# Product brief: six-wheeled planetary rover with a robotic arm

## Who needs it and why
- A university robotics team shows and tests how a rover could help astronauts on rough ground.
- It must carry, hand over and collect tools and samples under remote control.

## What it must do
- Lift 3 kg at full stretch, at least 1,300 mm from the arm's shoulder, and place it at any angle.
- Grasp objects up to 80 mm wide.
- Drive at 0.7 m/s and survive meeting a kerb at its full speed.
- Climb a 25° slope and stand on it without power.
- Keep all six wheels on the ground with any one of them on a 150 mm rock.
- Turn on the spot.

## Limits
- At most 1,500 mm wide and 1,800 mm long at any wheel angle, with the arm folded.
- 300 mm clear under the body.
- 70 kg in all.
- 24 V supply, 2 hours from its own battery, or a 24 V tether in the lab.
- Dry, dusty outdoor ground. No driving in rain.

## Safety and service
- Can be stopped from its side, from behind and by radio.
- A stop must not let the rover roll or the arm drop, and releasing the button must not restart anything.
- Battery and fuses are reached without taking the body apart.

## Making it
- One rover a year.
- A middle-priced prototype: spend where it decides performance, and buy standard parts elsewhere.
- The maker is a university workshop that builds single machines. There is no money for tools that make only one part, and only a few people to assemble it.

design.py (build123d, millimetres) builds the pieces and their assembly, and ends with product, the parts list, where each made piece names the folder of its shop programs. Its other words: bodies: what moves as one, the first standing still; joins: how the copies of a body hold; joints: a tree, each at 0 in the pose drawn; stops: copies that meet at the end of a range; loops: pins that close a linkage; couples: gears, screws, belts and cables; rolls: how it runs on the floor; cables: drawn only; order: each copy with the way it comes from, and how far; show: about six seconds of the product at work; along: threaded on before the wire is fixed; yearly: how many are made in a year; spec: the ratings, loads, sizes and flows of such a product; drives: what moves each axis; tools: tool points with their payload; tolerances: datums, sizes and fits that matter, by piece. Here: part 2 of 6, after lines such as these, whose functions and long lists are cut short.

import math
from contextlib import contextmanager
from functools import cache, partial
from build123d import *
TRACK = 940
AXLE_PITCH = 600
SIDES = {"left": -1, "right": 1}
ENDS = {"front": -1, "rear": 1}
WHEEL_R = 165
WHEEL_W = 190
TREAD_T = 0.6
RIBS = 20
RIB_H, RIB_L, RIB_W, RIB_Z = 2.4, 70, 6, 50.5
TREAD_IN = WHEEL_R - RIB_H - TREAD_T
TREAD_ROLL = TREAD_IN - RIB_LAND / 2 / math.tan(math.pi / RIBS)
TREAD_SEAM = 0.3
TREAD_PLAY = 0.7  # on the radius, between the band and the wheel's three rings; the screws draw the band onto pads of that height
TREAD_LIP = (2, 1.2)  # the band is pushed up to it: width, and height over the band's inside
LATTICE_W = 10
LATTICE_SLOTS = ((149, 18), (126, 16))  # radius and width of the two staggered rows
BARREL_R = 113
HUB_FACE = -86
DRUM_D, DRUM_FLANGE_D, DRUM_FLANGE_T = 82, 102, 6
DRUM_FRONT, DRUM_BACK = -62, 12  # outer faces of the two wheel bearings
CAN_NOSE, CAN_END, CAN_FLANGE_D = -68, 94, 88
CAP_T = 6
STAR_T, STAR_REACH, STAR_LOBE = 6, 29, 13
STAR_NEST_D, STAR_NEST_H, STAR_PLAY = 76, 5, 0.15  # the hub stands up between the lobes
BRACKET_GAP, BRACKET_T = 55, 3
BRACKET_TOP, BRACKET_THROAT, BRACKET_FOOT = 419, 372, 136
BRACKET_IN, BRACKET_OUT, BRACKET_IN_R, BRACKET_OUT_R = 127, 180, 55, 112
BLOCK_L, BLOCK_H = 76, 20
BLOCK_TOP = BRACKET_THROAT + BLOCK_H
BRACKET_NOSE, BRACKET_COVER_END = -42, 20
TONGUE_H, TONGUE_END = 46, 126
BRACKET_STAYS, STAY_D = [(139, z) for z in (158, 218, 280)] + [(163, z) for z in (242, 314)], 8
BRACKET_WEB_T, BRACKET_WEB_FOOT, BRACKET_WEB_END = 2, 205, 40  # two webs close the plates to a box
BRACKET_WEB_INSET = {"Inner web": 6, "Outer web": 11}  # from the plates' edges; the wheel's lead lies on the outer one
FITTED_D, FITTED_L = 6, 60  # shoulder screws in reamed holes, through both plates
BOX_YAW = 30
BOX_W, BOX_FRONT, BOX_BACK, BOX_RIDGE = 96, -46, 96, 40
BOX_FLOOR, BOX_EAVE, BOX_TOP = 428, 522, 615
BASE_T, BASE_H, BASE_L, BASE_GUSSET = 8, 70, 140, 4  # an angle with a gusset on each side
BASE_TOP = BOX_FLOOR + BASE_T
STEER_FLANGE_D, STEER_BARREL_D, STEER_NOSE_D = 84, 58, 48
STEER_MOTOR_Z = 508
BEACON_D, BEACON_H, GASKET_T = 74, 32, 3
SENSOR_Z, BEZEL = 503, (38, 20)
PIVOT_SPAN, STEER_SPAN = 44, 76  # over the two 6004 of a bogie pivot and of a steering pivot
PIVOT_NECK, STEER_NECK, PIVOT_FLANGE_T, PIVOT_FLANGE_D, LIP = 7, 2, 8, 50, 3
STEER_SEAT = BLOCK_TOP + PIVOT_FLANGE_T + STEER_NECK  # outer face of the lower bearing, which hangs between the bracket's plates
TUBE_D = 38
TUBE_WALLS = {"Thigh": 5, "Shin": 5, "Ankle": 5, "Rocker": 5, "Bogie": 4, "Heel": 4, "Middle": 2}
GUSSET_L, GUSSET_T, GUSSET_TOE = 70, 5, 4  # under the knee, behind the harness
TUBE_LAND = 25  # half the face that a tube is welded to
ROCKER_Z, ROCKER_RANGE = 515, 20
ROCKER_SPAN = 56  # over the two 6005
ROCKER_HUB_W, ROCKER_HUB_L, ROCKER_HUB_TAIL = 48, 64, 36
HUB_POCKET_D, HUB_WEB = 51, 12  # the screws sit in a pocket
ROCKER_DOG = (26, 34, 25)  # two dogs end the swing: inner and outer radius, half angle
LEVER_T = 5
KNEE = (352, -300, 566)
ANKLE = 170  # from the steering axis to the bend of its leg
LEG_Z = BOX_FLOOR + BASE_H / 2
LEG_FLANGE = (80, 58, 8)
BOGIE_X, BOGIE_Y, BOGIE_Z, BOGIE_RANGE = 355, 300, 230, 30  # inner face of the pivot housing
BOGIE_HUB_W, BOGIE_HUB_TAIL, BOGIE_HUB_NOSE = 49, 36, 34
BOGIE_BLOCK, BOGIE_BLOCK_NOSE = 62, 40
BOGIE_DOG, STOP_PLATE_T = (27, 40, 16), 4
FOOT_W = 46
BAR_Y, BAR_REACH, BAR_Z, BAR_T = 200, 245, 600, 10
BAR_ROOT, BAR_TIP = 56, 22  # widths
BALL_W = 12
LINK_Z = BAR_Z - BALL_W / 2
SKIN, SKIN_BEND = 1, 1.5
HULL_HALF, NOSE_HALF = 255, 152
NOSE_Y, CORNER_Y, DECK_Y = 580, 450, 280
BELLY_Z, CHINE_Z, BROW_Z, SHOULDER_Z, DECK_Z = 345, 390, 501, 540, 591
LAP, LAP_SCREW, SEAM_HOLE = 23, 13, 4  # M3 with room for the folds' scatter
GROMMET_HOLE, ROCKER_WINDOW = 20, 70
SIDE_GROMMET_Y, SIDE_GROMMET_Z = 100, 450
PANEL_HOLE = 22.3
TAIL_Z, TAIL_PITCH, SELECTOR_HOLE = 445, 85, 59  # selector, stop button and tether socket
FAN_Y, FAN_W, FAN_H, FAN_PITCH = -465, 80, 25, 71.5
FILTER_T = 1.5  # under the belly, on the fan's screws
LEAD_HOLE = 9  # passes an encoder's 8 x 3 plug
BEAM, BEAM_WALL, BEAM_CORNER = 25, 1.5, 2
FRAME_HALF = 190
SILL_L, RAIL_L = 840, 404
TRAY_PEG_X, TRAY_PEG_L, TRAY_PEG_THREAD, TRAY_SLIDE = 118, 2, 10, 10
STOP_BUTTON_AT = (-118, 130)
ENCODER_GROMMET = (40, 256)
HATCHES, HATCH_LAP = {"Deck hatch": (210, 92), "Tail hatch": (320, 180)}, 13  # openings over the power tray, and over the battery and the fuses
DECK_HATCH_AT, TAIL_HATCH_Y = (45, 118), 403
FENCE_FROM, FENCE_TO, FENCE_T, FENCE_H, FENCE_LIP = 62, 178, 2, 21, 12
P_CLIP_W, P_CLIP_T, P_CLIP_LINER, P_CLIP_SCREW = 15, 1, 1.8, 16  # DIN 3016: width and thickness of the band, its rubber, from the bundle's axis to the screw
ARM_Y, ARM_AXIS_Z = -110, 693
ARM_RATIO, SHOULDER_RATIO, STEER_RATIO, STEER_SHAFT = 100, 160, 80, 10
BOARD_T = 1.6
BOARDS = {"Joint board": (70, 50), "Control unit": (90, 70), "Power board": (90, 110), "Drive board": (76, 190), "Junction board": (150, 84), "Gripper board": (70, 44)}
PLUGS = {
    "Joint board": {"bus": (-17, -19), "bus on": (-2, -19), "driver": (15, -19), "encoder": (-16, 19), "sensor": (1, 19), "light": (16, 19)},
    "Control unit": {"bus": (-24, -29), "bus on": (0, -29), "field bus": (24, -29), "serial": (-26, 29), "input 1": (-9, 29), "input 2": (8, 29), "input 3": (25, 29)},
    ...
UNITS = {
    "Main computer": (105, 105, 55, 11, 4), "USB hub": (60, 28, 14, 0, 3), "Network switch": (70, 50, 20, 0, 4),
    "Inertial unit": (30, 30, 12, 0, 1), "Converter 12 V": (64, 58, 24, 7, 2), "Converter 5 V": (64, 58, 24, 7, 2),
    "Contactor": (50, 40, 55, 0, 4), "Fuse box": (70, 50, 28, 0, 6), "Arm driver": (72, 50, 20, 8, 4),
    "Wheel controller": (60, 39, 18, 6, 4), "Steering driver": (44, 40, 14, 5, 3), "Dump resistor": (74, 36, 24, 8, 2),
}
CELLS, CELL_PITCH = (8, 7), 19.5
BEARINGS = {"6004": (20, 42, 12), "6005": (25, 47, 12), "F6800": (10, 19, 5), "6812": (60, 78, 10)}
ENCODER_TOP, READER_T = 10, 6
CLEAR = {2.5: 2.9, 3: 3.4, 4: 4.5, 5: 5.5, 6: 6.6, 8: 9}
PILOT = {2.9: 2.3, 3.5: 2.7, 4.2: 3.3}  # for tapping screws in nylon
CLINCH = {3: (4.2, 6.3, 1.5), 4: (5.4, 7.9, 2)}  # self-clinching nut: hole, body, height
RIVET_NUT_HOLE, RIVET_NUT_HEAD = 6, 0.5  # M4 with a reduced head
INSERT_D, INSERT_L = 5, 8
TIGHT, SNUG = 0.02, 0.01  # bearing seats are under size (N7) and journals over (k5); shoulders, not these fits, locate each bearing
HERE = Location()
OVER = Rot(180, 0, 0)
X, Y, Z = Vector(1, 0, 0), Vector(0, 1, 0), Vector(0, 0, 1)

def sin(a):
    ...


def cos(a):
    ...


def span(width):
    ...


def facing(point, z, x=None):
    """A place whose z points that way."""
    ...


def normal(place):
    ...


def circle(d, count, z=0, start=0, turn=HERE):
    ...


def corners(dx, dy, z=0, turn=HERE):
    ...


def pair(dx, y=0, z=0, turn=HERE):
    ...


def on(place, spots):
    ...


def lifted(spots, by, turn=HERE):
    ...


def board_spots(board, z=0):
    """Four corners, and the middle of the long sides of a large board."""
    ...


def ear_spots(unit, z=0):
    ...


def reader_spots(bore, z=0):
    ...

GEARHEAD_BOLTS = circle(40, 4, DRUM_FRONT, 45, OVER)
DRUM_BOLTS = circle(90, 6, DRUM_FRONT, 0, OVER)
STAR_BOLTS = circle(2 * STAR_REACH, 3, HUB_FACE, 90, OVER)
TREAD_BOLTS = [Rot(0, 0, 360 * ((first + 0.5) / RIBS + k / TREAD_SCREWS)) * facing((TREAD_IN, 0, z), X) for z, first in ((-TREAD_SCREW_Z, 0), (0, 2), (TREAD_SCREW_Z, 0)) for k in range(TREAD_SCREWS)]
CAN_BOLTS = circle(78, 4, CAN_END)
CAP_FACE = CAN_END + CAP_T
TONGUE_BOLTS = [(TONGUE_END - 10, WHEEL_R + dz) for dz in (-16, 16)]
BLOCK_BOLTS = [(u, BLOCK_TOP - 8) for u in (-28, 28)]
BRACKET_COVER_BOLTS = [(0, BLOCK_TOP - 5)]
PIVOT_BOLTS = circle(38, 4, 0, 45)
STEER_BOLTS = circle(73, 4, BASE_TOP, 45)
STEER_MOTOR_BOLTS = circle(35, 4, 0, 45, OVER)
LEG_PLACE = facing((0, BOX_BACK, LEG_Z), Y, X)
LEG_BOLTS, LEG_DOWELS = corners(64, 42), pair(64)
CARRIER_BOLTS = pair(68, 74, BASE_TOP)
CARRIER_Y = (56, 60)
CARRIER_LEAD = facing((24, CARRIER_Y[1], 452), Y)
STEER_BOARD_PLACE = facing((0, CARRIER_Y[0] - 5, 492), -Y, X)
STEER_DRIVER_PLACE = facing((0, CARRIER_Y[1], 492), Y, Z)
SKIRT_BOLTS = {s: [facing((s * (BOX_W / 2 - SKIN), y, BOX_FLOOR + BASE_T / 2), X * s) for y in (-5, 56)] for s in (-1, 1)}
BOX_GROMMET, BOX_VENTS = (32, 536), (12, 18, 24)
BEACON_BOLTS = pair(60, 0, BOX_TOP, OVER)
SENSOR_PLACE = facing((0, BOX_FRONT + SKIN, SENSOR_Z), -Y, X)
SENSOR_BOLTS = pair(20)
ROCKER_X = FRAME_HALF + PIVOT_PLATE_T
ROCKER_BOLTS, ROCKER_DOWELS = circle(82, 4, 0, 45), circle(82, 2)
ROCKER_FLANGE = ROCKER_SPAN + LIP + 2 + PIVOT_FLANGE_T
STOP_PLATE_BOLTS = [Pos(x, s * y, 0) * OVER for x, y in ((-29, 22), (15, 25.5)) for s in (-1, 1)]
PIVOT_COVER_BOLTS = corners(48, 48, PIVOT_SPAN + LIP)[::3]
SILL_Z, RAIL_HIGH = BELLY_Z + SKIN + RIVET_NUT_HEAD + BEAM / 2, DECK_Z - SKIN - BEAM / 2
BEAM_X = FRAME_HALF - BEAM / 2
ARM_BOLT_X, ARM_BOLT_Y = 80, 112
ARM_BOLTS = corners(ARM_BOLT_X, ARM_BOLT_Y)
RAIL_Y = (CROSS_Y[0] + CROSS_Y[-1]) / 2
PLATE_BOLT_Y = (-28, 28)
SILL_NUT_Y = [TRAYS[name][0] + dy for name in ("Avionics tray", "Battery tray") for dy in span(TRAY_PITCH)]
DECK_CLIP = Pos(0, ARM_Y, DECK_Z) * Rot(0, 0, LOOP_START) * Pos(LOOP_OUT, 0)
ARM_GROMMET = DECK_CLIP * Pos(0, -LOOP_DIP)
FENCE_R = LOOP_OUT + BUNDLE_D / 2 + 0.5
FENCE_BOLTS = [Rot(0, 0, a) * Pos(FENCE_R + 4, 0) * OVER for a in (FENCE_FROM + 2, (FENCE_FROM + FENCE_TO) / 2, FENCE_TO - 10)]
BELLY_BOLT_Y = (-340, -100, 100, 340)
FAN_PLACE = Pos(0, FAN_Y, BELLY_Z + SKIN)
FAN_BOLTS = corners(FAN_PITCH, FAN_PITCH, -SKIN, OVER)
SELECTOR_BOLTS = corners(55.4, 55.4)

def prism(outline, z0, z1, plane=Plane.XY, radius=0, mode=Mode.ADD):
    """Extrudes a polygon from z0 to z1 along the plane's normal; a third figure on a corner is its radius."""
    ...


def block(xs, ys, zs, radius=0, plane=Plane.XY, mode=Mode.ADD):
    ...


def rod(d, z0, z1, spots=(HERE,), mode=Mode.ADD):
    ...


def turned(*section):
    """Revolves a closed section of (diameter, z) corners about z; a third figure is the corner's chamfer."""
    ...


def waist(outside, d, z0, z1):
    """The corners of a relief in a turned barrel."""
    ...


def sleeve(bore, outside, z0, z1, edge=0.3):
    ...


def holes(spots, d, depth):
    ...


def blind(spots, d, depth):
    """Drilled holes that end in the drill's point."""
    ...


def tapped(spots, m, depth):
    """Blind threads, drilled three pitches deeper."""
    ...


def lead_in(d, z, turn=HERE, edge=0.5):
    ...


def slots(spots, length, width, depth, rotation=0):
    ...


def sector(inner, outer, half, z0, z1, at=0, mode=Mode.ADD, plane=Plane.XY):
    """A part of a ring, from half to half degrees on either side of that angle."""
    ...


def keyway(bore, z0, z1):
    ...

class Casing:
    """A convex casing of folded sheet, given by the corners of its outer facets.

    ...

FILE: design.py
def make_fan():
    with BuildPart() as fan:
        block(span(FAN_W), span(FAN_W), (0, FAN_H), 4)
        rod(FAN_W - 3, 0, FAN_H, mode=Mode.SUBTRACT)
        rod(32, 3, FAN_H)
        for spot in circle(0, 7, FAN_H / 2, 0, Pos(25, 0, 0) * Rot(35, 0, 0)):
            with Locations(spot):
                Box(22, 20, 1.2)
        for a, b in ((FAN_W - 2, 4), (4, FAN_W - 2)):
            block(span(a), span(b), (FAN_H - 3, FAN_H))
        holes(FAN_BOLTS, CLEAR[4], FAN_H + SKIN)
    return fan.part


def make_fan_filter():
    with BuildPart() as screen:  # z = 0 lies on the belly; the mesh is drawn as a closed sheet in its frame
        block(span(FAN_W), span(FAN_W), (-FILTER_T, 0), 4)
        holes([HERE, Pos(0, 0, -FILTER_T) * OVER], FAN_W - 6, 0.5)
        holes(corners(FAN_PITCH, FAN_PITCH), CLEAR[4], FILTER_T)
    return screen.part


EAR_T = 2.5


def socket_spots(name):
    long, wide, high, _, sockets = UNITS[name]
    return [Pos((k - (sockets - 1) / 2) * long / (sockets + 0.5), 7 - wide / 2, high) for k in range(sockets)]


def make_unit(name):
    long, wide, high, fins, sockets = UNITS[name]
    with BuildPart() as unit:
        block(span(long + 20), span(min(wide, 24)), (0, EAR_T), 3)
        block(span(long), span(wide), (0, high), 2)
        if fins:
            with Locations((0, 14, high)):
                with GridLocations(long / (fins + 1), 1, fins, 1):
                    Box(long / (fins + 1) / 2, wide, high / 2, mode=Mode.SUBTRACT)
        if name == "Main computer":  # its own fan
            holes([Pos(0, 10, high)], 60, 10)
            rod(56, high - 10, high - 1, [Pos(0, 10)])
        with Locations(*socket_spots(name)):
            Box(min(14, long / (sockets + 2)), 9, 10, mode=Mode.SUBTRACT)
        holes(ear_spots(name, EAR_T), CLEAR[4], EAR_T)
    return unit.part


BATTERY_POLES = [*pair(128, 40, 82), Pos(64, 0, 82)]  # minus, plus, charge


def make_battery():
    long, wide = (n * CELL_PITCH for n in CELLS)
    with BuildPart() as battery:  # 18650 cells between two holders, the management board on top
        block(span(long), span(wide + 20), (0, EAR_T), 4)
        block(span(long), span(wide), (0, 10), 4)
        block(span(long), span(wide), (61, 71), 4)
        block(span(100), span(60), (71, 82), 2)
        with Locations((0, 0, 35.5)):
            with GridLocations(CELL_PITCH, CELL_PITCH, *CELLS):
                Cylinder(9.1, 52)
        holes(ear_spots("Battery", EAR_T), CLEAR[4], EAR_T)
        rod(10, -11, 0, BATTERY_POLES)
    return battery.part


def make_range_sensor():
    with BuildPart() as sensor:  # looks along +z from its front face
        block(span(28), span(14), (-7, 0), 2)
        holes(SENSOR_BOLTS, 3, 6)
        holes([HERE], 6, 0.5)
    return sensor.part


GRIP_SENSOR_EAR = 16
GRIP_SENSOR_BOLTS, GRIP_SENSOR_SOLE = [Pos(0, -GRIP_SENSOR_EAR)], (span(14), (-22, 16))


def make_gripper_sensor():
    with BuildPart() as sensor:  # stands on z = 0 and looks along +y
        block(*GRIP_SENSOR_SOLE, (0, EAR_T), 3)
        block(span(22), (-10, 16), (0, 20), 3)
        holes([facing((0, 16, 10), Y)], 9, 1.5)
        holes(lifted(GRIP_SENSOR_BOLTS, EAR_T), 4, EAR_T)
    return sensor.part


def make_light_ring():
    with BuildPart() as ring:
        sleeve(32, 45, 0, 1.6)
        with PolarLocations(19.3, 12):
            Box(4.5, 4.5, 3.2, align=(Align.CENTER, Align.CENTER, Align.MIN))
    return ring.part


def make_force_sensor():
    with BuildPart() as sensor:
        rod(14, 0, 0.5)
    return sensor.part


RADIO_BOLTS = pair(16, -8)
ANTENNA_PLACES = [Pos(s * 7, 66, 22) * Rot(-31, s * 1.5, 0) for s in (-1, 1)]


def make_radio():
    with BuildPart() as radio:
        block(span(30), (-15, 0), (0, EAR_T), 3)
        block(span(32), (-1, 78), (0, 24), 3)
        holes(lifted(RADIO_BOLTS, EAR_T), 4, EAR_T)
        rod(11, -6, 8, ANTENNA_PLACES)
        rod(6.35, 8, 15, ANTENNA_PLACES)  # RP-SMA, 1/4-36
    return radio.part


def make_antenna():
    with BuildPart() as antenna:
        turned((0, 16), (6.35, 16), (6.35, 8), (12, 8, 1), (12, 40), (10, 46), (9, 200, 2), (0, 200))
    return antenna.part


def make_board(name):
    with BuildPart() as board:
        block(*map(span, BOARDS[name]), (0, BOARD_T), 3)
        holes(board_spots(name, BOARD_T), 3.2, BOARD_T)
        if name == "Drive board":  # under its two M4 terminals
            holes([Pos(*PLUGS[name][pole], BOARD_T) for pole in ("plus", "minus")], 4.3, BOARD_T)
    return board.part

# ---------------------------------------------------------------- wheel


def tread_outline(apothem):
    with BuildSketch() as outline:
        RegularPolygon(apothem, RIBS, major_radius=False)
        fillet(outline.vertices(), TREAD_ROLL + apothem - TREAD_IN)
    return outline.sketch


def rib(foot):
    with BuildPart() as boss:
        for rise, grow in ((0, 2 * RIB_H), (RIB_H, 0)):
            with BuildSketch(Plane.YZ.offset(foot + rise)):
                SlotOverall(RIB_L + grow, RIB_W + grow, rotation=90)
        loft(ruled=True)
    return boss.part


def make_tread():
    ribs = [Rot(0, 0, (k + 0.5) * 360 / RIBS) * Pos(0, 0, z) for k in range(RIBS) for z in (-RIB_Z, RIB_Z)]
    outside, inside = rib(TREAD_IN + TREAD_T), rib(TREAD_IN)
    with BuildPart() as tread:
        extrude(tread_outline(TREAD_IN + TREAD_T), amount=WHEEL_W / 2, both=True)
        extrude(tread_outline(TREAD_IN), amount=WHEEL_W / 2, both=True, mode=Mode.SUBTRACT)
        block((0, WHEEL_R), span(TREAD_SEAM), span(WHEEL_W), mode=Mode.SUBTRACT)
        add(on_each(ribs, outside))
        add(on_each(ribs, inside), mode=Mode.SUBTRACT)
        holes(lifted(TREAD_BOLTS, TREAD_T), 3.4, TREAD_T)
    return tread.part


def on_each(spots, shape):
    return [spot * shape for spot in spots]


def star_outline(play=0):
    with BuildSketch() as lobes:
        Circle(20 + play)
        for a in (90, 210, 330):
            with Locations((STAR_REACH / 2 * cos(a), STAR_REACH / 2 * sin(a))):
                SlotCenterToCenter(STAR_REACH, 2 * (STAR_LOBE + play), rotation=a)
        fillet([v for v in lobes.vertices() if math.hypot(v.X, v.Y) < 21], 7 - play)
    return lobes.sketch


def make_wheel_body():
    edge, boss, rim, lip = WHEEL_W / 2 + TREAD_LIP[0], DRUM_FLANGE_D + 0.3, 2 * (TREAD_IN - TREAD_PLAY), 2 * (TREAD_IN + TREAD_LIP[1])
    with BuildSketch() as lattice:  # two staggered rows of slots
        Circle(rim / 2 - 2)
        Circle(BARREL_R, mode=Mode.SUBTRACT)
        for row, (r, width) in enumerate(LATTICE_SLOTS):
            half = 18 - math.degrees((width / 2 + 2 + 2 * row) / r)
            for k in range(10):
                with BuildLine(mode=Mode.PRIVATE):
                    arc = CenterArc((0, 0), r, 27 + 36 * k + 18 * row - half, 2 * half)
                SlotArc(arc, width, mode=Mode.SUBTRACT)
    with BuildPart() as body:
        for z, width in ((-edge, LATTICE_W), (-1.5, 3), (edge - LATTICE_W, LATTICE_W)):
            extrude(Pos(0, 0, z) * lattice.sketch, amount=width, dir=Z)
            turned((rim - 5, z), (rim, z), (rim, z + width, 1.5), (rim - 5, z + width))  # its chamfer leads the band on
        turned((rim - 5, -edge), (lip, -edge, 0.5), (lip, -WHEEL_W / 2), (rim - 5, -WHEEL_W / 2))
        turned((2 * BARREL_R, -edge), (2 * BARREL_R + 3.2, -edge), (2 * BARREL_R + 3.2, edge), (2 * BARREL_R, edge), (2 * BARREL_R, -17), (boss, -30, 1), (boss, DRUM_FRONT),
               (73, DRUM_FRONT), (73, -74), (24.3, -74), (24.3, HUB_FACE), (boss + 6, HUB_FACE, 3), (boss + 6, -33), (2 * BARREL_R, -20))
        for at in range(30, 360, 60):  # pockets inside the hub, between its screws
            sector(40, 50.5, 20, HUB_FACE + 6, DRUM_FRONT, at, Mode.SUBTRACT)
        for at in range(30, 360, 120):
            sector(16, 35, 38, HUB_FACE + 6, DRUM_FRONT, at, Mode.SUBTRACT)
        rod(STAR_NEST_D, HUB_FACE - STAR_NEST_H, HUB_FACE)
        extrude(Pos(0, 0, HUB_FACE) * star_outline(STAR_PLAY), amount=STAR_NEST_H, dir=-Z, mode=Mode.SUBTRACT)
        rod(8, -13, -TREAD_PLAY - 0.1, TREAD_BOLTS)
        with Locations(*TREAD_BOLTS):
            Cone(4, 2.8, TREAD_PLAY + 0.1, align=(Align.CENTER, Align.CENTER, Align.MAX))
        holes(circle(172, 6, 0, 30), 26, 40)
        holes(lifted(DRUM_BOLTS, DRUM_FRONT - HUB_FACE), CLEAR[4], DRUM_FRONT - HUB_FACE)
        holes(STAR_BOLTS, PILOT[4.2], 12)
        holes(TREAD_BOLTS, PILOT[2.9], 12)
    return body.part


def make_hub_drum():
    seat, flange = BEARINGS["6812"][1] - 1.5 * TIGHT, DRUM_FRONT + DRUM_FLANGE_T
    with BuildPart() as drum:
        turned((seat, DRUM_FRONT, 0.5), (DRUM_FLANGE_D, DRUM_FRONT, 0.5), (DRUM_FLANGE_D, flange, 0.5), (DRUM_D, flange), *waist(DRUM_D, DRUM_D - 1, DRUM_FRONT + 13, DRUM_BACK - 13),
               (DRUM_D, DRUM_BACK + LIP, 0.5), (72, DRUM_BACK + LIP), (72, DRUM_BACK), (seat, DRUM_BACK))
        holes(DRUM_BOLTS, 4, DRUM_FLANGE_T)
    return drum.part


def make_wheel_spacer():
    bore, _, width = BEARINGS["6812"]
    with BuildPart() as spacer:
        sleeve(bore + 0.2, bore + 3.2, DRUM_FRONT + width, DRUM_BACK - width)
    return spacer.part


def make_motor_housing():
    seat, groove = BEARINGS["6812"][0] + SNUG, DRUM_FRONT - 2.15
    with BuildPart() as housing:  # takes the gearhead's 32 pilot and four M5 on 40
        turned((32.05, CAN_NOSE), (seat, CAN_NOSE, 0.8), (seat, groove), (57, groove), (57, DRUM_FRONT), (seat, DRUM_FRONT), *waist(seat, 57, DRUM_FRONT + 13, DRUM_BACK - 13),
               (seat, DRUM_BACK), (64, DRUM_BACK), (64, CAN_END - 8), (CAN_FLANGE_D, CAN_END - 8, 0.5), (CAN_FLANGE_D, CAN_END, 0.5), (61, CAN_END, 0.5), (61, 18.5), (54, 18.5, 0.5), (54, DRUM_FRONT), (32.05, DRUM_FRONT))
        holes(lifted(GEARHEAD_BOLTS, DRUM_FRONT - CAN_NOSE), CLEAR[5], DRUM_FRONT - CAN_NOSE)
        holes(CAN_BOLTS, 5, 8)
    return housing.part


def make_wheel_star():
    front = HUB_FACE - STAR_T
    with BuildPart() as star:  # its lobes drive the wheel by their flanks, and the screws keep it in its nest
        extrude(Pos(0, 0, front) * star_outline(), amount=STAR_T, dir=Z)
        rod(24, HUB_FACE, CAN_NOSE - 2)
        rod(12, front, CAN_NOSE, mode=Mode.SUBTRACT)
        keyway(12, front, CAN_NOSE)
        holes(lifted(STAR_BOLTS, STAR_T), CLEAR[4], STAR_T)
    return star.part


def housing_lid(start):
    """The disc that closes a motor housing, with its pilot and screw holes."""
    rod(CAN_FLANGE_D, CAN_END, CAP_FACE)
    rod(60.9, CAN_END - 2, CAN_END)
    holes(on(Rot(0, 0, start), lifted(CAN_BOLTS, CAP_T)), CLEAR[5], CAP_T)


def make_axle_cap():
    with BuildPart() as cap:
        housing_lid(0)
        block(span(TONGUE_H), span(BRACKET_GAP), (CAP_FACE, TONGUE_END), 3)
        block(span(20), span(43), (CAN_END - 2, TONGUE_END), 7, mode=Mode.SUBTRACT)  # way out for the motor's lead
        block(span(36), span(43), (CAN_END - 2, TONGUE_END - 17), 7, mode=Mode.SUBTRACT)
        holes([facing((z - WHEEL_R, BRACKET_GAP / 2, u), Y) for u, z in TONGUE_BOLTS], FITTED_D, BRACKET_GAP)
    return cap.part


BOGIE_HUB_X = BOGIE_X - PIVOT_NECK - PIVOT_FLANGE_T - BOGIE_HUB_W / 2
FOOT_Z = TRACK / 2 - BOGIE_HUB_X


def make_middle_foot():
    with BuildPart() as foot:
        housing_lid(45)
        block(span(FOOT_W), span(FOOT_W), (CAP_FACE, FOOT_Z + FOOT_W / 2), 3)
        block(span(FOOT_W - 8), span(FOOT_W - 8), (CAN_END - 2, FOOT_Z + FOOT_W / 2), 9, mode=Mode.SUBTRACT)
    return foot.part


# ---------------------------------------------------------------- wheel bracket and steering unit

SIDE_VIEW = Plane(origin=(0, 0, 0), x_dir=X, z_dir=-Y)


def make_bracket_plate():
    hub = CAP_FACE + 1
    with BuildPart() as plate:
        prism([(BRACKET_NOSE, BRACKET_TOP, 3), (BRACKET_OUT, BRACKET_TOP, BRACKET_OUT_R), (BRACKET_OUT, BRACKET_FOOT, 72), (hub, BRACKET_FOOT, 3), (hub, 200, 3), (BRACKET_IN, 215, 20),
               (BRACKET_IN, BRACKET_THROAT, BRACKET_IN_R), (BRACKET_NOSE, BRACKET_THROAT, 3)], 0, BRACKET_T)
        holes([Pos(*p, BRACKET_T) for p in TONGUE_BOLTS + BLOCK_BOLTS], FITTED_D, BRACKET_T)
        holes([Pos(*p, BRACKET_T) for p in BRACKET_STAYS + BRACKET_COVER_BOLTS], CLEAR[4], BRACKET_T)
    return plate.part


def web_line(name):
    """The middle of a web: x of its upright, z of its top, and the radius between them."""
    edge, inward = ((BRACKET_IN, BRACKET_THROAT, BRACKET_IN_R), 1) if name == "Inner web" else ((BRACKET_OUT, BRACKET_TOP, BRACKET_OUT_R), -1)
    return [size + inward * BRACKET_WEB_INSET[name] for size in edge]


BULKHEAD_X, BULKHEAD_R, BULKHEAD_FOOT = BRACKET_WEB_END + 2, 6, web_line("Inner web")[1] + BRACKET_WEB_T / 2


def make_bracket_web(name):
    (x, top, r), h = web_line(name), BRACKET_WEB_T / 2
    end = [(BRACKET_WEB_END, top + h), (BRACKET_WEB_END, top - h)]
    if name == "Outer web":  # its end turns down onto the inner web and keeps the box square
        end = [(BULKHEAD_X - h, top + h, BULKHEAD_R + h), (BULKHEAD_X - h, BULKHEAD_FOOT), (BULKHEAD_X + h, BULKHEAD_FOOT), (BULKHEAD_X + h, top - h, BULKHEAD_R - h)]
    with BuildPart() as web:
        prism([(x - h, BRACKET_WEB_FOOT), (x + h, BRACKET_WEB_FOOT), (x + h, top + h, r + h), *end, (x - h, top - h, r - h)], *span(BRACKET_GAP))
    return web.part


def make_bracket_stay():
    with BuildPart() as stay:
        turned((0, -BRACKET_GAP / 2), (STAY_D, -BRACKET_GAP / 2, 0.5), (STAY_D, BRACKET_GAP / 2, 0.5), (0, BRACKET_GAP / 2))
        tapped([Pos(0, 0, BRACKET_GAP / 2), Pos(0, 0, -BRACKET_GAP / 2) * OVER], 4, 10)
    return stay.part


BLOCK_SINK = 8


def bracket_faces(spots, k):
    """Those spots of the side view, on the inner face of one plate."""
    return [facing((u, k * BRACKET_GAP / 2, z), Y * k) for u, z in spots]


def make_bracket_block():
    with BuildPart() as top:
        block(span(BLOCK_L), span(BRACKET_GAP), (BRACKET_THROAT, BLOCK_TOP), 3)
        holes([Pos(0, 0, BLOCK_TOP)], 20.1, BLOCK_H)
        holes(lifted(PIVOT_BOLTS, BLOCK_TOP), CLEAR[5], BLOCK_H)
        holes(lifted(PIVOT_BOLTS, BRACKET_THROAT, OVER), 10, BLOCK_SINK)
        holes(bracket_faces(BLOCK_BOLTS, 1), FITTED_D, BRACKET_GAP)
        tapped(bracket_faces(BRACKET_COVER_BOLTS, -1) + bracket_faces(BRACKET_COVER_BOLTS, 1), 4, 8)
    return top.part


def bracket_casing():
    h, nose = BRACKET_GAP / 2 + BRACKET_T + SKIN, BRACKET_NOSE - SKIN - SKIN_BEND
    plan = [(BRACKET_COVER_END, -h), (nose, -h), (nose, h), (BRACKET_COVER_END, h)]
    return Casing({name: [(*a, BRACKET_THROAT), (*b, BRACKET_THROAT), (*b, BRACKET_TOP), (*a, BRACKET_TOP)] for name, a, b in zip(("front", "end", "rear"), plan, plan[1:])}, [])


BRACKET_COVER = bracket_casing()


def make_bracket_cover():
    with BuildPart() as cover:  # closes the bracket's end round the lower steering bearing
        BRACKET_COVER.panel("end", "front", "rear")
        for k in (-1, 1):
            holes(lifted(bracket_faces(BRACKET_COVER_BOLTS, k), BRACKET_T + SKIN), CLEAR[4], SKIN)
            holes(lifted(bracket_faces(BLOCK_BOLTS[:1], k), BRACKET_T + SKIN), 13, SKIN)
    return cover.part


PIVOT_THREAD, PIVOT_KEY = 8, 20


def make_pivot_shaft(steered):
    """For a steering pivot, where it takes the gearhead's keyed shaft, or for a bogie."""
    over, neck = (STEER_SPAN, STEER_NECK) if steered else (PIVOT_SPAN, PIVOT_NECK)
    face, start = -neck - PIVOT_FLANGE_T, over + LIP + ENCODER_TOP
    end = start + PIVOT_THREAD
    with BuildPart() as shaft:  # z = 0 is the first bearing's face; M20 x 1 for a KM4 nut
        turned((14, face - 3, 0.5), (20, face - 3, 0.5), (20, face), (PIVOT_FLANGE_D, face, 0.5), (PIVOT_FLANGE_D, -neck, 0.5), (26, -neck), (26, 0), (20 + SNUG, 0),
               (20 + SNUG, start - 2), (18.4, start - 2), (18.4, start), (20, start), (20, end, 0.8), (STEER_SHAFT, end, 0.5), (STEER_SHAFT, end - PIVOT_KEY), (14, end - PIVOT_KEY - 1.2))
        if steered:
            keyway(STEER_SHAFT, end - PIVOT_KEY - 2, end)
        holes(lifted(PIVOT_BOLTS, -neck), 5, PIVOT_FLANGE_T)
    return shaft.part


def make_pivot_spacer(over):
    with BuildPart() as spacer:
        sleeve(20.2, 25, 12, over - 12)
    return spacer.part


BASE_W, BASE_FRONT, BASE_SLOPE = BOX_W - 2 * SKIN, BOX_BACK - BASE_L, 23


def make_steering_base():
    heel = BOX_FLOOR + BASE_H
    with BuildPart() as base:
        prism([(BASE_FRONT, BOX_FLOOR), (BOX_BACK, BOX_FLOOR), (BOX_BACK, heel), (BASE_FRONT, heel - BASE_L * sin(BASE_SLOPE) / cos(BASE_SLOPE))], *span(BASE_W), Plane.YZ)
        block(span(BASE_W - 2 * BASE_GUSSET), (BASE_FRONT - 10, BOX_BACK - BASE_T), (BASE_TOP, heel), 8.5, mode=Mode.SUBTRACT)
        holes([Pos(0, 0, BASE_TOP)], STEER_NOSE_D + 0.05, BASE_T)
        holes(STEER_BOLTS + on(LEG_PLACE, LEG_BOLTS), 5, BASE_T)
        holes(on(LEG_PLACE, LEG_DOWELS), 6, BASE_T + 1)
        holes(CARRIER_BOLTS, 4, BASE_T)
        holes([LEG_PLACE], 24, BASE_T)
        tapped(SKIRT_BOLTS[-1] + SKIRT_BOLTS[1], 3, 8)
    return base.part


def make_steering_housing():
    top, flange = STEER_SPAN + LIP, BASE_TOP - STEER_SEAT
    with BuildPart() as housing:  # z = 0 is the lower bearing's face; each bearing goes in from its own end, up to a shoulder
        turned((42 - TIGHT, 0, 0.5), (STEER_NOSE_D, 0, 0.5), (STEER_NOSE_D, flange), (STEER_FLANGE_D, flange, 0.5), (STEER_FLANGE_D, flange + 6, 0.5), (STEER_BARREL_D, flange + 6),
               *waist(STEER_BARREL_D, 46, flange + 9, STEER_SPAN - 15), (STEER_BARREL_D, top, 0.8), (42 - TIGHT, top, 0.5), (42 - TIGHT, STEER_SPAN - 12), (38, STEER_SPAN - 12), (38, 12), (42 - TIGHT, 12))
        holes(lifted(STEER_BOLTS, 6 - STEER_SEAT), CLEAR[5], 6)
        tapped(reader_spots(20, top), 3, 7)
    return housing.part


BELL_D, BELL_FOOT, BELL_ROOF = 62, BASE_TOP + 6, 5


def make_motor_bell():
    bore, roof = STEER_BARREL_D + 0.1, STEER_MOTOR_Z - BELL_ROOF
    with BuildPart() as bell:  # takes the gearhead's 26 pilot and four M4 on 35
        turned((bore, BELL_FOOT, 0.5), (STEER_FLANGE_D, BELL_FOOT, 0.5), (STEER_FLANGE_D, BELL_FOOT + 6, 0.5), (BELL_D, BELL_FOOT + 6), (BELL_D, STEER_MOTOR_Z, 1), (26.05, STEER_MOTOR_Z, 0.3), (26.05, roof), (bore, roof))
        holes(lifted(STEER_BOLTS, 12), CLEAR[5], 6)
        holes(on(Pos(0, 0, roof), STEER_MOTOR_BOLTS), CLEAR[4], BELL_ROOF)
        holes([facing((0, BELL_D / 2, 488), Y)], LEAD_HOLE, 5)
    return bell.part


def make_board_carrier():
    floor, ears = BASE_TOP, on(STEER_DRIVER_PLACE, ear_spots("Steering driver"))
    with BuildPart() as carrier:
        block(span(80), (floor, 526), (-CARRIER_Y[1], -CARRIER_Y[0]), 2, SIDE_VIEW)
        block(span(80), (CARRIER_Y[0], 82), (floor, floor + 4), 2)
        rod(7, -5, 0, on(STEER_BOARD_PLACE, board_spots("Joint board")))
        rod(10, -INSERT_L, 0, ears)
        holes(on(STEER_BOARD_PLACE, board_spots("Joint board")), PILOT[2.9], 9)
        holes(ears, INSERT_D, INSERT_L)
        holes(lifted(CARRIER_BOLTS, 4), CLEAR[4], 4)
        holes([CARRIER_LEAD], 14, 4)
    return carrier.part


def box_casing():
    outline = [(BOX_FRONT, BOX_FLOOR), (BOX_FRONT, BOX_TOP), (BOX_RIDGE, BOX_TOP), (BOX_BACK, BOX_EAVE), (BOX_BACK, BOX_FLOOR + BASE_H + 0.5), (BOX_BACK, BOX_FLOOR)]
    h = BOX_W / 2
    facets = {name: [(-h, *a), (h, *a), (h, *b), (-h, *b)] for name, a, b in zip(("front", "top", "slope", "back"), outline, outline[1:])}
    facets |= {side: [(s * h, *p) for p in outline] for side, s in SIDES.items()}
    laps = {"front": (0.42, 0.78), "top": (), "slope": (0.5,), "back": ()}
    return Casing(facets, [(name, side, screws) for name, screws in laps.items() for side in SIDES])


BOX = box_casing()


def make_steering_hood():
    with BuildPart() as hood:
        BOX.panel("top", "front", "slope", "back")
        holes([Pos(0, 0, BOX_TOP)], 24, SKIN)
        holes(lifted(BEACON_BOLTS, SKIN), CLEAR[3], SKIN)
        holes(on(SENSOR_PLACE, lifted(SENSOR_BOLTS, SKIN)), CLEAR[3], SKIN)
        holes([SENSOR_PLACE * Pos(0, 0, SKIN)], 7, SKIN)
    return hood.part


def make_steering_side():
    with BuildPart() as side:
        prism([(BOX_FRONT, BOX_FLOOR), (BOX_FRONT, BOX_TOP), (BOX_RIDGE, BOX_TOP), (BOX_BACK, BOX_EAVE), (BOX_BACK, BOX_FLOOR)], BOX_W / 2 - SKIN, BOX_W / 2, Plane.YZ, 1.5)
        holes(BOX.screws("front", "right") + BOX.screws("slope", "right") + lifted(SKIRT_BOLTS[1], SKIN), SEAM_HOLE, SKIN)
        holes([facing((BOX_W / 2, *BOX_GROMMET), X)], GROMMET_HOLE, SKIN)
        slots([facing((BOX_W / 2, y, SENSOR_Z), X, Z) for y in BOX_VENTS], 12, 2.5, SKIN)
    return side.part


def make_steering_cap():
    with BuildPart() as cap:  # diffuser over the status light
        turned((0, BEACON_H), (BEACON_D - 6, BEACON_H), (BEACON_D, 0), (BEACON_D - 4, 0), (BEACON_D - 10, BEACON_H - 2, 3), (0, BEACON_H - 2))
        fillet(cap.edges().group_by(Axis.Z)[-1], 5)
        for s in (-1, 1):
            block((s * 26, s * 35.2), span(8), (0, 12))
        holes(on(Pos(0, 0, -BOX_TOP), BEACON_BOLTS), PILOT[2.9], 10)
    return cap.part


def make_cap_gasket():
    with BuildPart() as gasket:
        rod(BEACON_D, 0, GASKET_T)
        holes([Pos(0, 0, GASKET_T)], 50, GASKET_T)
        holes(on(Pos(0, 0, -BOX_TOP), BEACON_BOLTS), CLEAR[3], GASKET_T)
    return gasket.part


def make_sensor_bezel():
    with BuildPart() as bezel:
        block(*map(span, BEZEL), (0, SKIN), 2)
        holes(lifted(SENSOR_BOLTS, SKIN), CLEAR[3], SKIN)
        holes([Pos(0, 0, SKIN)], 7, SKIN)
    return bezel.part

# ---------------------------------------------------------------- suspension

ROCKER_HUB_X = ROCKER_X + ROCKER_FLANGE + LEVER_T + ROCKER_HUB_W / 2
LEVER_R = LINK_Z - ROCKER_Z
MIDDLE_SLOPE = math.degrees(math.atan2(BOGIE_Z - WHEEL_R, BOGIE_Y))
ROCKER_SLOPE = math.degrees(math.atan2(ROCKER_Z - BOGIE_Z, BOGIE_Y))
BOGIE_SLOPE = math.degrees(math.atan2(LEG_Z - BOGIE_Z, AXLE_PITCH - ANKLE * cos(BOX_YAW) - BOGIE_Y))
ROCKER_WAY = Vector(0, cos(ROCKER_SLOPE), -sin(ROCKER_SLOPE))


def box_place(side, end):
    s, e = SIDES[side], ENDS[end]
    return Pos(s * TRACK / 2, e * AXLE_PITCH, 0) * Rot(0, 0, s * BOX_YAW if e < 0 else 180 - s * BOX_YAW)


@cache
def leg_tubes(side):
    """Each tube of one side: its two ends, and the normal of the cut at each."""
    s = SIDES[side]
    leg = lambda end, y: (box_place(side, end) * Pos(0, y, LEG_Z)).position
    flange = BOX_BACK + LEG_FLANGE[2]
    hip, knee, ankle, toe = Vector(s * ROCKER_HUB_X, -ROCKER_HUB_L / 2, ROCKER_Z + 16), Vector(s * KNEE[0], *KNEE[1:]), leg("front", ANKLE), leg("front", flange)
    a, b, c = ((q - p).normalized() for p, q in ((hip, knee), (knee, ankle), (ankle, toe)))
    pivot, down = Vector(s * BOGIE_HUB_X, BOGIE_Y, BOGIE_Z), Vector(0, -cos(MIDDLE_SLOPE), -sin(MIDDLE_SLOPE))
    up = Vector(0, cos(BOGIE_SLOPE), sin(BOGIE_SLOPE))
    root, heel, sole = pivot + up * BOGIE_HUB_TAIL, leg("rear", ANKLE), leg("rear", flange)
    d, e = (heel - root).normalized(), (sole - heel).normalized()
    return {
        f"Thigh tube {side}": (hip, -Y, knee, a + b),
        f"Shin tube {side}": (knee, a + b, ankle, b + c),
        "Ankle tube": (ankle, b + c, toe, c),
        f"Rocker tube {side}": (Vector(s * ROCKER_HUB_X, 0, ROCKER_Z) + ROCKER_WAY * ROCKER_HUB_TAIL, ROCKER_WAY, Vector(s * (BOGIE_X + (PIVOT_SPAN + LIP) / 2), BOGIE_Y, BOGIE_Z) - ROCKER_WAY * BOGIE_BLOCK_NOSE, ROCKER_WAY),
        f"Bogie tube {side}": (root, up, heel, d + e),
        "Heel tube": (heel, d + e, sole, e),
        "Middle tube": (pivot + down * BOGIE_HUB_NOSE, down, Vector(s * BOGIE_HUB_X, 0, WHEEL_R) - down * FOOT_W / 2, down),
    }


def tube_cuts(name, side=None):
    """A tube's place, its length, and the mitre and bevel at each end."""
    start, first, end, last = leg_tubes(side or ("left" if name.endswith("left") else "right"))[name]
    way = (end - start).normalized()
    lean = first - way * first.dot(way)
    plane = Plane(origin=start, z_dir=way, x_dir=lean if lean.length > 1e-6 else X)
    angles = [tuple(-math.degrees(math.atan(n.dot(d) / n.dot(way))) for d in (plane.x_dir, plane.y_dir)) for n in (first, last)]
    return Location(plane), (end - start).length, *angles


def tube_wall(name):
    return TUBE_WALLS[name.split()[0]]


def make_leg_tube(name):
    _, length, start, end = tube_cuts(name)
    with BuildPart() as tube:
        rod(TUBE_D, -TUBE_D, length + TUBE_D)
        rod(TUBE_D - 2 * tube_wall(name), -TUBE_D, length + TUBE_D, mode=Mode.SUBTRACT)
        for z, angles, keep in ((0, start, Keep.TOP), (length, end, Keep.BOTTOM)):
            split(bisect_by=Plane(origin=(0, 0, z), z_dir=(*(-math.tan(math.radians(a)) for a in angles), 1)), keep=keep)
        if name.startswith(("Rocker", "Middle")):  # vents a tube that is welded shut
            holes([facing((TUBE_D / 2, 0, length / 4), X)], 3, tube_wall(name) + 1)
    return tube.part


def knee_place(side):
    """Where the axes of thigh and shin meet, with y toward the inside of the bend; and half the angle of the bend."""
    thigh, shin = (tube_cuts(f"{tube} tube {side}")[0] for tube in ("Thigh", "Shin"))
    a, b = normal(thigh), normal(shin)
    return facing(shin.position, a.cross(b), a + b), a.get_angle(b) / 2


def make_knee_gusset():
    _, half = knee_place("right")
    under = lambda along, below=0: (along * cos(half) - (TUBE_D / 2 + below) * sin(half), along * sin(half) + (TUBE_D / 2 + below) * cos(half))
    toe = [under(GUSSET_L), under(GUSSET_L, GUSSET_TOE)]
    x, y = under(TIES["Shin tube"] * tube_cuts("Shin tube right")[1])
    with BuildPart() as gusset:
        prism([(0, TUBE_D / 2 / cos(half)), *toe, *[(-u, v) for u, v in toe[::-1]]], *span(GUSSET_T))
        holes([Pos(x, y, GUSSET_T / 2)], 7, GUSSET_T)  # lets the harness's tie pass
    return gusset.part


def make_leg_flange():
    with BuildPart() as flange:
        block(span(LEG_FLANGE[0]), span(LEG_FLANGE[1]), (0, LEG_FLANGE[2]), 8)
        holes(lifted(LEG_BOLTS, LEG_FLANGE[2]), CLEAR[5], LEG_FLANGE[2])
        holes(lifted(LEG_DOWELS, LEG_FLANGE[2]), 6, LEG_FLANGE[2])
        holes([Pos(0, 0, LEG_FLANGE[2])], 24, LEG_FLANGE[2])  # vents the tube for welding
    return flange.part


def land(reach, angle, half=TUBE_LAND):
    """The two corners of a hub's face that looks along that angle."""
    return [(reach * cos(angle) - k * sin(angle), reach * sin(angle) + k * cos(angle)) for k in (-half, half)]


def hub_pocket(width, way):
    holes([facing((0, 0, way * width / 2), Z * way)], HUB_POCKET_D, width - HUB_WEB)


def make_rocker_hub(side):
    h = ROCKER_HUB_L / 2
    with BuildPart() as hub:  # x points to the rear, y up
        prism([(-h, 44), (-h, -16), *land(ROCKER_HUB_TAIL, -ROCKER_SLOPE), (h, 24), (12, 44)], *span(ROCKER_HUB_W), radius=4)
        hub_pocket(ROCKER_HUB_W, SIDES[side])
        holes([Pos(0, 0, ROCKER_HUB_W / 2)], 20.1, ROCKER_HUB_W)
        holes(lifted(PIVOT_BOLTS, ROCKER_HUB_W / 2), CLEAR[6], ROCKER_HUB_W)
    return hub.part


def make_rocker_lever():
    with BuildPart() as lever:
        prism([(-40, -40, 39), (40, -40, 39), (40, 18, 30), (9, LEVER_R + 12, 8), (-9, LEVER_R + 12, 8), (-40, 18, 30)], *span(LEVER_T))
        holes([Pos(0, 0, LEVER_T / 2)], 20.3, LEVER_T)
        holes(lifted(PIVOT_BOLTS, LEVER_T / 2), CLEAR[6], LEVER_T)
        holes([Pos(0, LEVER_R, LEVER_T / 2)], 8.3, LEVER_T)
        inner, outer, half = ROCKER_DOG
        for at in (0, 180):
            sector(inner - 0.5, outer + 0.5, half + ROCKER_RANGE, *span(LEVER_T), at, Mode.SUBTRACT)
    return lever.part


ROCKER_TOP, DOG_END = ROCKER_SPAN + LIP, ROCKER_FLANGE + LEVER_T - 0.5


def make_rocker_housing():
    inner, outer, half = ROCKER_DOG
    with BuildPart() as housing:  # z = 0 lies on the pivot plate; the dogs stand in the lever's slots
        turned((47 - TIGHT, 0, 0.5), (96, 0, 0.5), (96, 8, 0.5), (2 * outer, 8), *waist(2 * outer, 57, 13, 49), (2 * outer, DOG_END), (2 * inner, DOG_END), (2 * inner, ROCKER_TOP),
               (41, ROCKER_TOP), (41, ROCKER_SPAN), (47 - TIGHT, ROCKER_SPAN))
        for at in (90, 270):
            sector(inner - 1, outer + 1, 90 - half, ROCKER_TOP, DOG_END, at, Mode.SUBTRACT)
        holes(lifted(ROCKER_BOLTS, 8), CLEAR[6], 8)
        holes(lifted(ROCKER_DOWELS, 8), 6, 8)
    return housing.part


def make_rocker_shaft():
    neck, tip = ROCKER_FLANGE - PIVOT_FLANGE_T, ROCKER_FLANGE + LEVER_T + 4
    with BuildPart() as shaft:  # M25 x 1.5 for a KM5 nut
        turned((17, -9, 0.5), (25, -9, 1.1), (25, 0), (22.7, 0), (22.7, 3), (25 + SNUG, 3), (25 + SNUG, ROCKER_SPAN), (30, ROCKER_SPAN), (30, neck), (PIVOT_FLANGE_D, neck, 0.5), (PIVOT_FLANGE_D, ROCKER_FLANGE, 0.5),
               (20, ROCKER_FLANGE), (20, tip, 0.5), (17, tip, 0.3))
        holes(lifted(PIVOT_BOLTS, ROCKER_FLANGE), 6, PIVOT_FLANGE_T)
    return shaft.part


def make_rocker_spacer():
    with BuildPart() as spacer:
        sleeve(25.2, 31, 12, ROCKER_SPAN - 12)
    return spacer.part


def make_bogie_housing():
    top = PIVOT_SPAN + LIP
    with BuildPart() as housing:  # its seat is bored once the rocker is welded
        block((-BOGIE_BLOCK_NOSE, BOGIE_BLOCK / 2), span(BOGIE_BLOCK), (0, top), 5)
        rod(42 - TIGHT, 0, PIVOT_SPAN, mode=Mode.SUBTRACT)
        rod(36, 0, top, mode=Mode.SUBTRACT)
        lead_in(42, 0, OVER)
        tapped(STOP_PLATE_BOLTS + PIVOT_COVER_BOLTS, 4, 9)
        tapped(on(Rot(0, 0, 90), reader_spots(20, top)), 3, 7)
    return housing.part


def make_bogie_stop_plate():
    inner, outer, half = BOGIE_DOG
    with BuildPart() as plate:  # keeps the bearings in and ends the bogie's swing
        rod(2 * outer + 4, -STOP_PLATE_T, 0)
        holes([HERE], 36, STOP_PLATE_T)
        holes(lifted(STOP_PLATE_BOLTS, STOP_PLATE_T), CLEAR[4], STOP_PLATE_T)
        sector(inner - 0.6, outer + 5, half + BOGIE_RANGE, -STOP_PLATE_T, 0, mode=Mode.SUBTRACT)
    return plate.part


def make_pivot_cover():
    foot = PIVOT_SPAN + LIP
    with BuildPart() as cover:
        block(span(BOGIE_BLOCK), span(BOGIE_BLOCK), (foot, foot + 3), 5)
        turned((0, foot), (60.6, foot), (60.6, foot + 21, 3), (0, foot + 21))
        turned_room = ((57.6, foot + 15), (50, foot + 19.5))
        for d, z in turned_room:
            rod(d, foot, z, mode=Mode.SUBTRACT)
        holes(lifted(PIVOT_COVER_BOLTS, 3), CLEAR[4], 3)
        holes([facing((-31, 0, foot + 9), -X)], LEAD_HOLE, 4)
    return cover.part


def make_bogie_hub(side):
    lands = [*land(BOGIE_DOG[1] + 1, -ROCKER_SLOPE, 15), *land(BOGIE_HUB_TAIL, BOGIE_SLOPE), *land(BOGIE_HUB_NOSE, 180 + MIDDLE_SLOPE)]
    with BuildPart() as hub:  # x points to the rear, y up
        prism(lands, *span(BOGIE_HUB_W), radius=4)
        hub_pocket(BOGIE_HUB_W, -SIDES[side])
        holes([Pos(0, 0, BOGIE_HUB_W / 2)], 20.1, BOGIE_HUB_W)
        holes(lifted(PIVOT_BOLTS, BOGIE_HUB_W / 2), CLEAR[5], BOGIE_HUB_W)
        sector(*BOGIE_DOG, *(SIDES[side] * (BOGIE_HUB_W / 2 + z) for z in (0, PIVOT_FLANGE_T + PIVOT_NECK - 0.5)), -ROCKER_SLOPE)
    return hub.part


BAR_SEAT = BAR_Z
BAR_TOP = BAR_SEAT + 2 * BEARINGS["6004"][2] + LIP


def make_differential_post():
    start = BAR_TOP + ENCODER_TOP
    with BuildPart() as post:  # M20 x 1 for a KM4 nut
        turned((0, DECK_Z), (40, DECK_Z, 0.5), (40, DECK_Z + 4, 0.5), (26, DECK_Z + 4), (26, BAR_SEAT), (20 + SNUG, BAR_SEAT), (20 + SNUG, start - 2), (18.4, start - 2), (18.4, start), (20, start), (20, start + 8, 0.8), (0, start + 8))
        tapped([Pos(0, 0, DECK_Z) * OVER], 8, 16)
        blind([Pos(0, 0, start + 8)], 12, 24)
    return post.part


def make_differential_bar():
    tip, root, end = BAR_REACH + 11, BAR_ROOT / 2, BAR_TIP / 2
    with BuildPart() as bar:
        prism([(-tip, -end, 10), (0, -root, 0), (tip, -end, 10), (tip, end, 10), (0, root, 0), (-tip, end, 10)], BAR_Z, BAR_Z + BAR_T)
        rod(60, BAR_SEAT, BAR_TOP)
        fillet([e for e in bar.edges().filter_by(Axis.Z) if abs(e.length - BAR_T) < 0.01 and abs(e.center().X) < 30], 8)
        rod(42 - TIGHT, BAR_SEAT, BAR_TOP - LIP, mode=Mode.SUBTRACT)
        rod(36, BAR_SEAT, BAR_TOP, mode=Mode.SUBTRACT)
        lead_in(42, BAR_SEAT, OVER)
        holes(pair(2 * BAR_REACH, 0, BAR_Z + BAR_T), 8.2, BAR_T)
        holes([spot for x in range(48, 200, 24) for spot in pair(2 * x, 0, BAR_Z + BAR_T)], 13, BAR_T)  # along its neutral axis
        tapped(reader_spots(20, BAR_TOP), 3, 7)
    return bar.part


LINK_X = ROCKER_X + ROCKER_FLANGE - BALL_W / 2
LINK_L = math.hypot(LINK_X - BAR_REACH, BAR_Y)
LINK_GAP = 28  # from a ball's centre to the rod


def make_differential_rod():
    with BuildPart() as link:
        turned((0, LINK_GAP), (14, LINK_GAP, 0.8), (14, LINK_L - LINK_GAP, 0.8), (0, LINK_L - LINK_GAP))
        tapped([Pos(0, 0, LINK_L - LINK_GAP), Pos(0, 0, LINK_GAP) * OVER], 8, 20)
    return link.part


# ---------------------------------------------------------------- hull and frame


def hull_casing():
    rise, fall = DECK_Z - SHOULDER_Z, CHINE_Z - BELLY_Z
    facet = math.atan2(CORNER_Y - NOSE_Y, NOSE_HALF - HULL_HALF) % math.pi
    a, b = (NOSE_HALF, NOSE_Y, BROW_Z), (NOSE_HALF, NOSE_Y, CHINE_Z)
    c, d = (HULL_HALF, CORNER_Y, SHOULDER_Z), (HULL_HALF, CORNER_Y, CHINE_Z)
    e = (HULL_HALF - rise, DECK_Y, DECK_Z)
    f = (NOSE_HALF - fall * math.tan(facet / 2), NOSE_Y - fall, BELLY_Z)
    g = (HULL_HALF - fall, CORNER_Y - fall * math.tan(math.pi / 4 - facet / 2), BELLY_Z)
    at = lambda s, n, *points: [(s * x, n * y, z) for x, y, z in points]
    across = lambda n, *points: at(1, n, *points) + at(-1, n, *points[::-1])
    along = lambda s, *points: at(s, 1, *points) + at(s, -1, *points[::-1])
    facets = {"deck": along(1, e) + along(-1, e)[::-1], "belly": across(1, g, f) + across(-1, g, f)[::-1]}
    seams = []
    for side, s in SIDES.items():
        facets |= {f"wall {side}": along(s, c, d), f"eave {side}": along(s, c, e), f"bilge {side}": along(s, d, g)}
        seams += [("deck", f"eave {side}", (0.08, 0.36, 0.64, 0.92)), ("belly", f"bilge {side}", (0.06, 0.35, 0.65, 0.94))]
    for end, n in ENDS.items():
        facets |= {f"top {end}": across(n, a, c, e), f"face {end}": across(n, a, b), f"chin {end}": across(n, b, f)}
        seams += [("deck", f"top {end}", (0.12, 0.5, 0.88)), ("belly", f"chin {end}", (0.18, 0.82)), (f"top {end}", f"face {end}", ())]
        for side, s in SIDES.items():
            cheek, jowl = f"cheek {end} {side}", f"jowl {end} {side}"
            facets |= {cheek: at(s, n, a, b, d, c), jowl: at(s, n, b, f, g, d)}
            seams += [(f"eave {side}", f"top {end}", (0.42, 0.62, 0.82)), (f"wall {side}", cheek, (0.25, 0.75)), (f"top {end}", cheek, (0.12, 0.7)),
                      (cheek, f"face {end}", (0.3, 0.84)), ("belly", jowl, (0.3, 0.7)), (jowl, f"chin {end}", ()), (f"bilge {side}", jowl, ())]
    return Casing(facets, seams)


HULL = hull_casing()
SIDE_GROMMETS = [facing((HULL_HALF, e * SIDE_GROMMET_Y, SIDE_GROMMET_Z), X) for e in (-1, 1)]
BELLY_BOLTS = [Pos(s * BEAM_X, y, BELLY_Z) * OVER for s in (-1, 1) for y in BELLY_BOLT_Y]

HATCH_PLACES = {"Deck hatch": Pos(*DECK_HATCH_AT, DECK_Z),
                "Tail hatch": facing((0, -TAIL_HATCH_Y, DECK_Z - (DECK_Z - BROW_Z) * (TAIL_HATCH_Y - DECK_Y) / (NOSE_Y - DECK_Y)), HULL.normal["top front"], X)}


def hatch_bolts(name):
    wide, long = HATCHES[name]
    return corners(wide + HATCH_LAP, long - 20) + ([Pos(0, y) for y in span(long + HATCH_LAP)] if wide > 300 else [])


def hatch_opening(name):
    block(*map(span, HATCHES[name]), (-SKIN, 0), 12, Plane(HATCH_PLACES[name]), Mode.SUBTRACT)
    holes(on(HATCH_PLACES[name], hatch_bolts(name)), CLINCH[3][0], SKIN)


def make_hatch(name):
    with BuildPart() as hatch:
        block(*[span(size + 2 * HATCH_LAP) for size in HATCHES[name]], (0, SKIN), 14)
        holes(lifted(hatch_bolts(name), SKIN), CLEAR[3], SKIN)
    return hatch.part


def make_cable_fence():
    half, middle = (FENCE_TO - FENCE_FROM) / 2, (FENCE_TO + FENCE_FROM) / 2
    with BuildPart() as fence:  # its lip keeps the loop down, under all that turns
        sector(FENCE_R, FENCE_R + FENCE_T, half, 0, FENCE_H, middle)
        sector(FENCE_R - FENCE_LIP, FENCE_R + FENCE_T, half, FENCE_H - FENCE_T, FENCE_H, middle)
        rod(7, -FENCE_H, 0, FENCE_BOLTS)
        holes(FENCE_BOLTS, PILOT[2.9], 10)
    return fence.part


def make_deck():
    with BuildPart() as deck:
        HULL.panel("deck")
        holes([Pos(0, ARM_Y, DECK_Z)], 84, SKIN)
        holes(on(Pos(0, ARM_Y, DECK_Z), ARM_BOLTS), CLEAR[6], SKIN)
        holes([Pos(0, BAR_Y, DECK_Z)], CLEAR[8], SKIN)
        holes([Pos(*STOP_BUTTON_AT, DECK_Z)], PANEL_HOLE, SKIN)
        holes([ARM_GROMMET, Pos(*ENCODER_GROMMET, DECK_Z)], GROMMET_HOLE, SKIN)
        holes([DECK_CLIP * Pos(P_CLIP_SCREW, 0)], CLEAR[6], SKIN)
        holes(on(Pos(0, ARM_Y, DECK_Z - SKIN), FENCE_BOLTS), CLEAR[3], SKIN)
        hatch_opening("Deck hatch")
    return deck.part


def make_belly():
    with BuildPart() as belly:
        HULL.panel("belly")
        holes(BELLY_BOLTS, CLEAR[4], SKIN)
        holes(on(FAN_PLACE, FAN_BOLTS), CLEAR[4], SKIN)
        for y, count in ((FAN_Y, 4), (-FAN_Y, 7)):  # the fan draws air in under the nose, and it leaves under the tail
            slots([Pos(8 * k, y, BELLY_Z) * OVER for k in range(-count, count + 1)], 56, 5, SKIN, 90)
    return belly.part


def make_side_panel():
    with BuildPart() as panel:
        HULL.panel("wall right", "eave right", "bilge right")
        holes([facing((HULL_HALF, 0, ROCKER_Z), X)], ROCKER_WINDOW, SKIN)
        top = Vector(HULL_HALF - 14, SHOULDER_Z + 14)  # the window runs through the bend into the eave
        prism([(HULL_HALF - 16, ROCKER_Z), (HULL_HALF + 2, ROCKER_Z), (HULL_HALF + 2, top.Y + 2), (top.X + 2, top.Y + 2), (top.X - 2, top.Y - 2)], *span(ROCKER_WINDOW), SIDE_VIEW, mode=Mode.SUBTRACT)
        holes(SIDE_GROMMETS, GROMMET_HOLE, SKIN)
    return panel.part


def make_nose_top():
    with BuildPart() as panel:
        HULL.panel("top front")
    return panel.part


def make_tail_top():
    with BuildPart() as panel:
        HULL.panel("top front")
        hatch_opening("Tail hatch")
    return panel.part


def make_nose_face():
    with BuildPart() as panel:
        HULL.panel("face front", "chin front")
    return panel.part


TAIL_PLACES = {name: facing((k * TAIL_PITCH, -NOSE_Y, TAIL_Z), -Y, X) for k, name in enumerate(("selector", "button", "tether"), -1)}


def make_tail_face():
    with BuildPart() as panel:
        HULL.panel("face front", "chin front")
        holes([TAIL_PLACES["button"], TAIL_PLACES["tether"]], PANEL_HOLE, SKIN)
        holes([TAIL_PLACES["selector"]], SELECTOR_HOLE, SKIN)
        holes(on(TAIL_PLACES["selector"], SELECTOR_BOLTS), CLEAR[4], SKIN)
    return panel.part


def make_nose_cheek(side):
    with BuildPart() as panel:
        HULL.panel(f"cheek front {side}", f"jowl front {side}")
    return panel.part


BEAMS = {"Sill": SILL_L, "Top rail": RAIL_L, "Post": RAIL_HIGH - SILL_Z - BEAM, **{f"{kind} beam": 2 * (FRAME_HALF - BEAM) for kind in ("Cross", "Tray", "Arm", "Differential")}}


def beam_body(name):
    """Square tube along y"""
    block(span(BEAM), span(BEAM), span(BEAMS[name]), BEAM_CORNER, SIDE_VIEW)
    block(span(BEAM - 2 * BEAM_WALL), span(BEAM - 2 * BEAM_WALL), span(BEAMS[name]), BEAM_CORNER - BEAM_WALL, SIDE_VIEW, Mode.SUBTRACT)


BUSH_D, BUSH_COLLAR = {6: 11, 8: 14}, 2


def make_frame_bush(m):
    d = BUSH_D[m] + 2 * TIGHT
    with BuildPart() as bush:  # its collar clamps the tube, and its length keeps the screw from crushing it
        turned((CLEAR[m], -BUSH_COLLAR), (m + 12, -BUSH_COLLAR, 0.3), (m + 12, 0), (d, 0), (d, BEAM - 0.1, 0.4), (CLEAR[m], BEAM - 0.1))
    return bush.part


def make_sill():
    with BuildPart() as sill:
        beam_body("Sill")
        holes([facing((BEAM / 2, y, 0), X) for y in PLATE_BOLT_Y], BUSH_D[6], BEAM)
        holes([Pos(0, y, -BEAM / 2) * OVER for y in BELLY_BOLT_Y], RIVET_NUT_HOLE, BEAM_WALL)
        holes([Pos(0, y, BEAM / 2) for y in SILL_NUT_Y], RIVET_NUT_HOLE, BEAM_WALL)
    return sill.part


def make_top_rail():
    with BuildPart() as rail:
        beam_body("Top rail")
        holes([facing((BEAM / 2, y - RAIL_Y, 0), X) for y in PLATE_BOLT_Y], BUSH_D[6], BEAM)
    return rail.part


def make_beam(name):
    spots, d = {"Arm beam": (span(ARM_BOLT_X), BUSH_D[6]), "Differential beam": ([0], BUSH_D[8])}.get(name, ([0], 4))  # a plain beam has a vent
    with BuildPart() as beam:
        beam_body(name)
        holes([Pos(0, y, BEAM / 2) for y in spots], d, BEAM)
        if name == "Tray beam":
            holes([Pos(0, s * TRAY_PEG_X, BEAM / 2) for s in (-1, 1)], RIVET_NUT_HOLE, BEAM_WALL)
    return beam.part
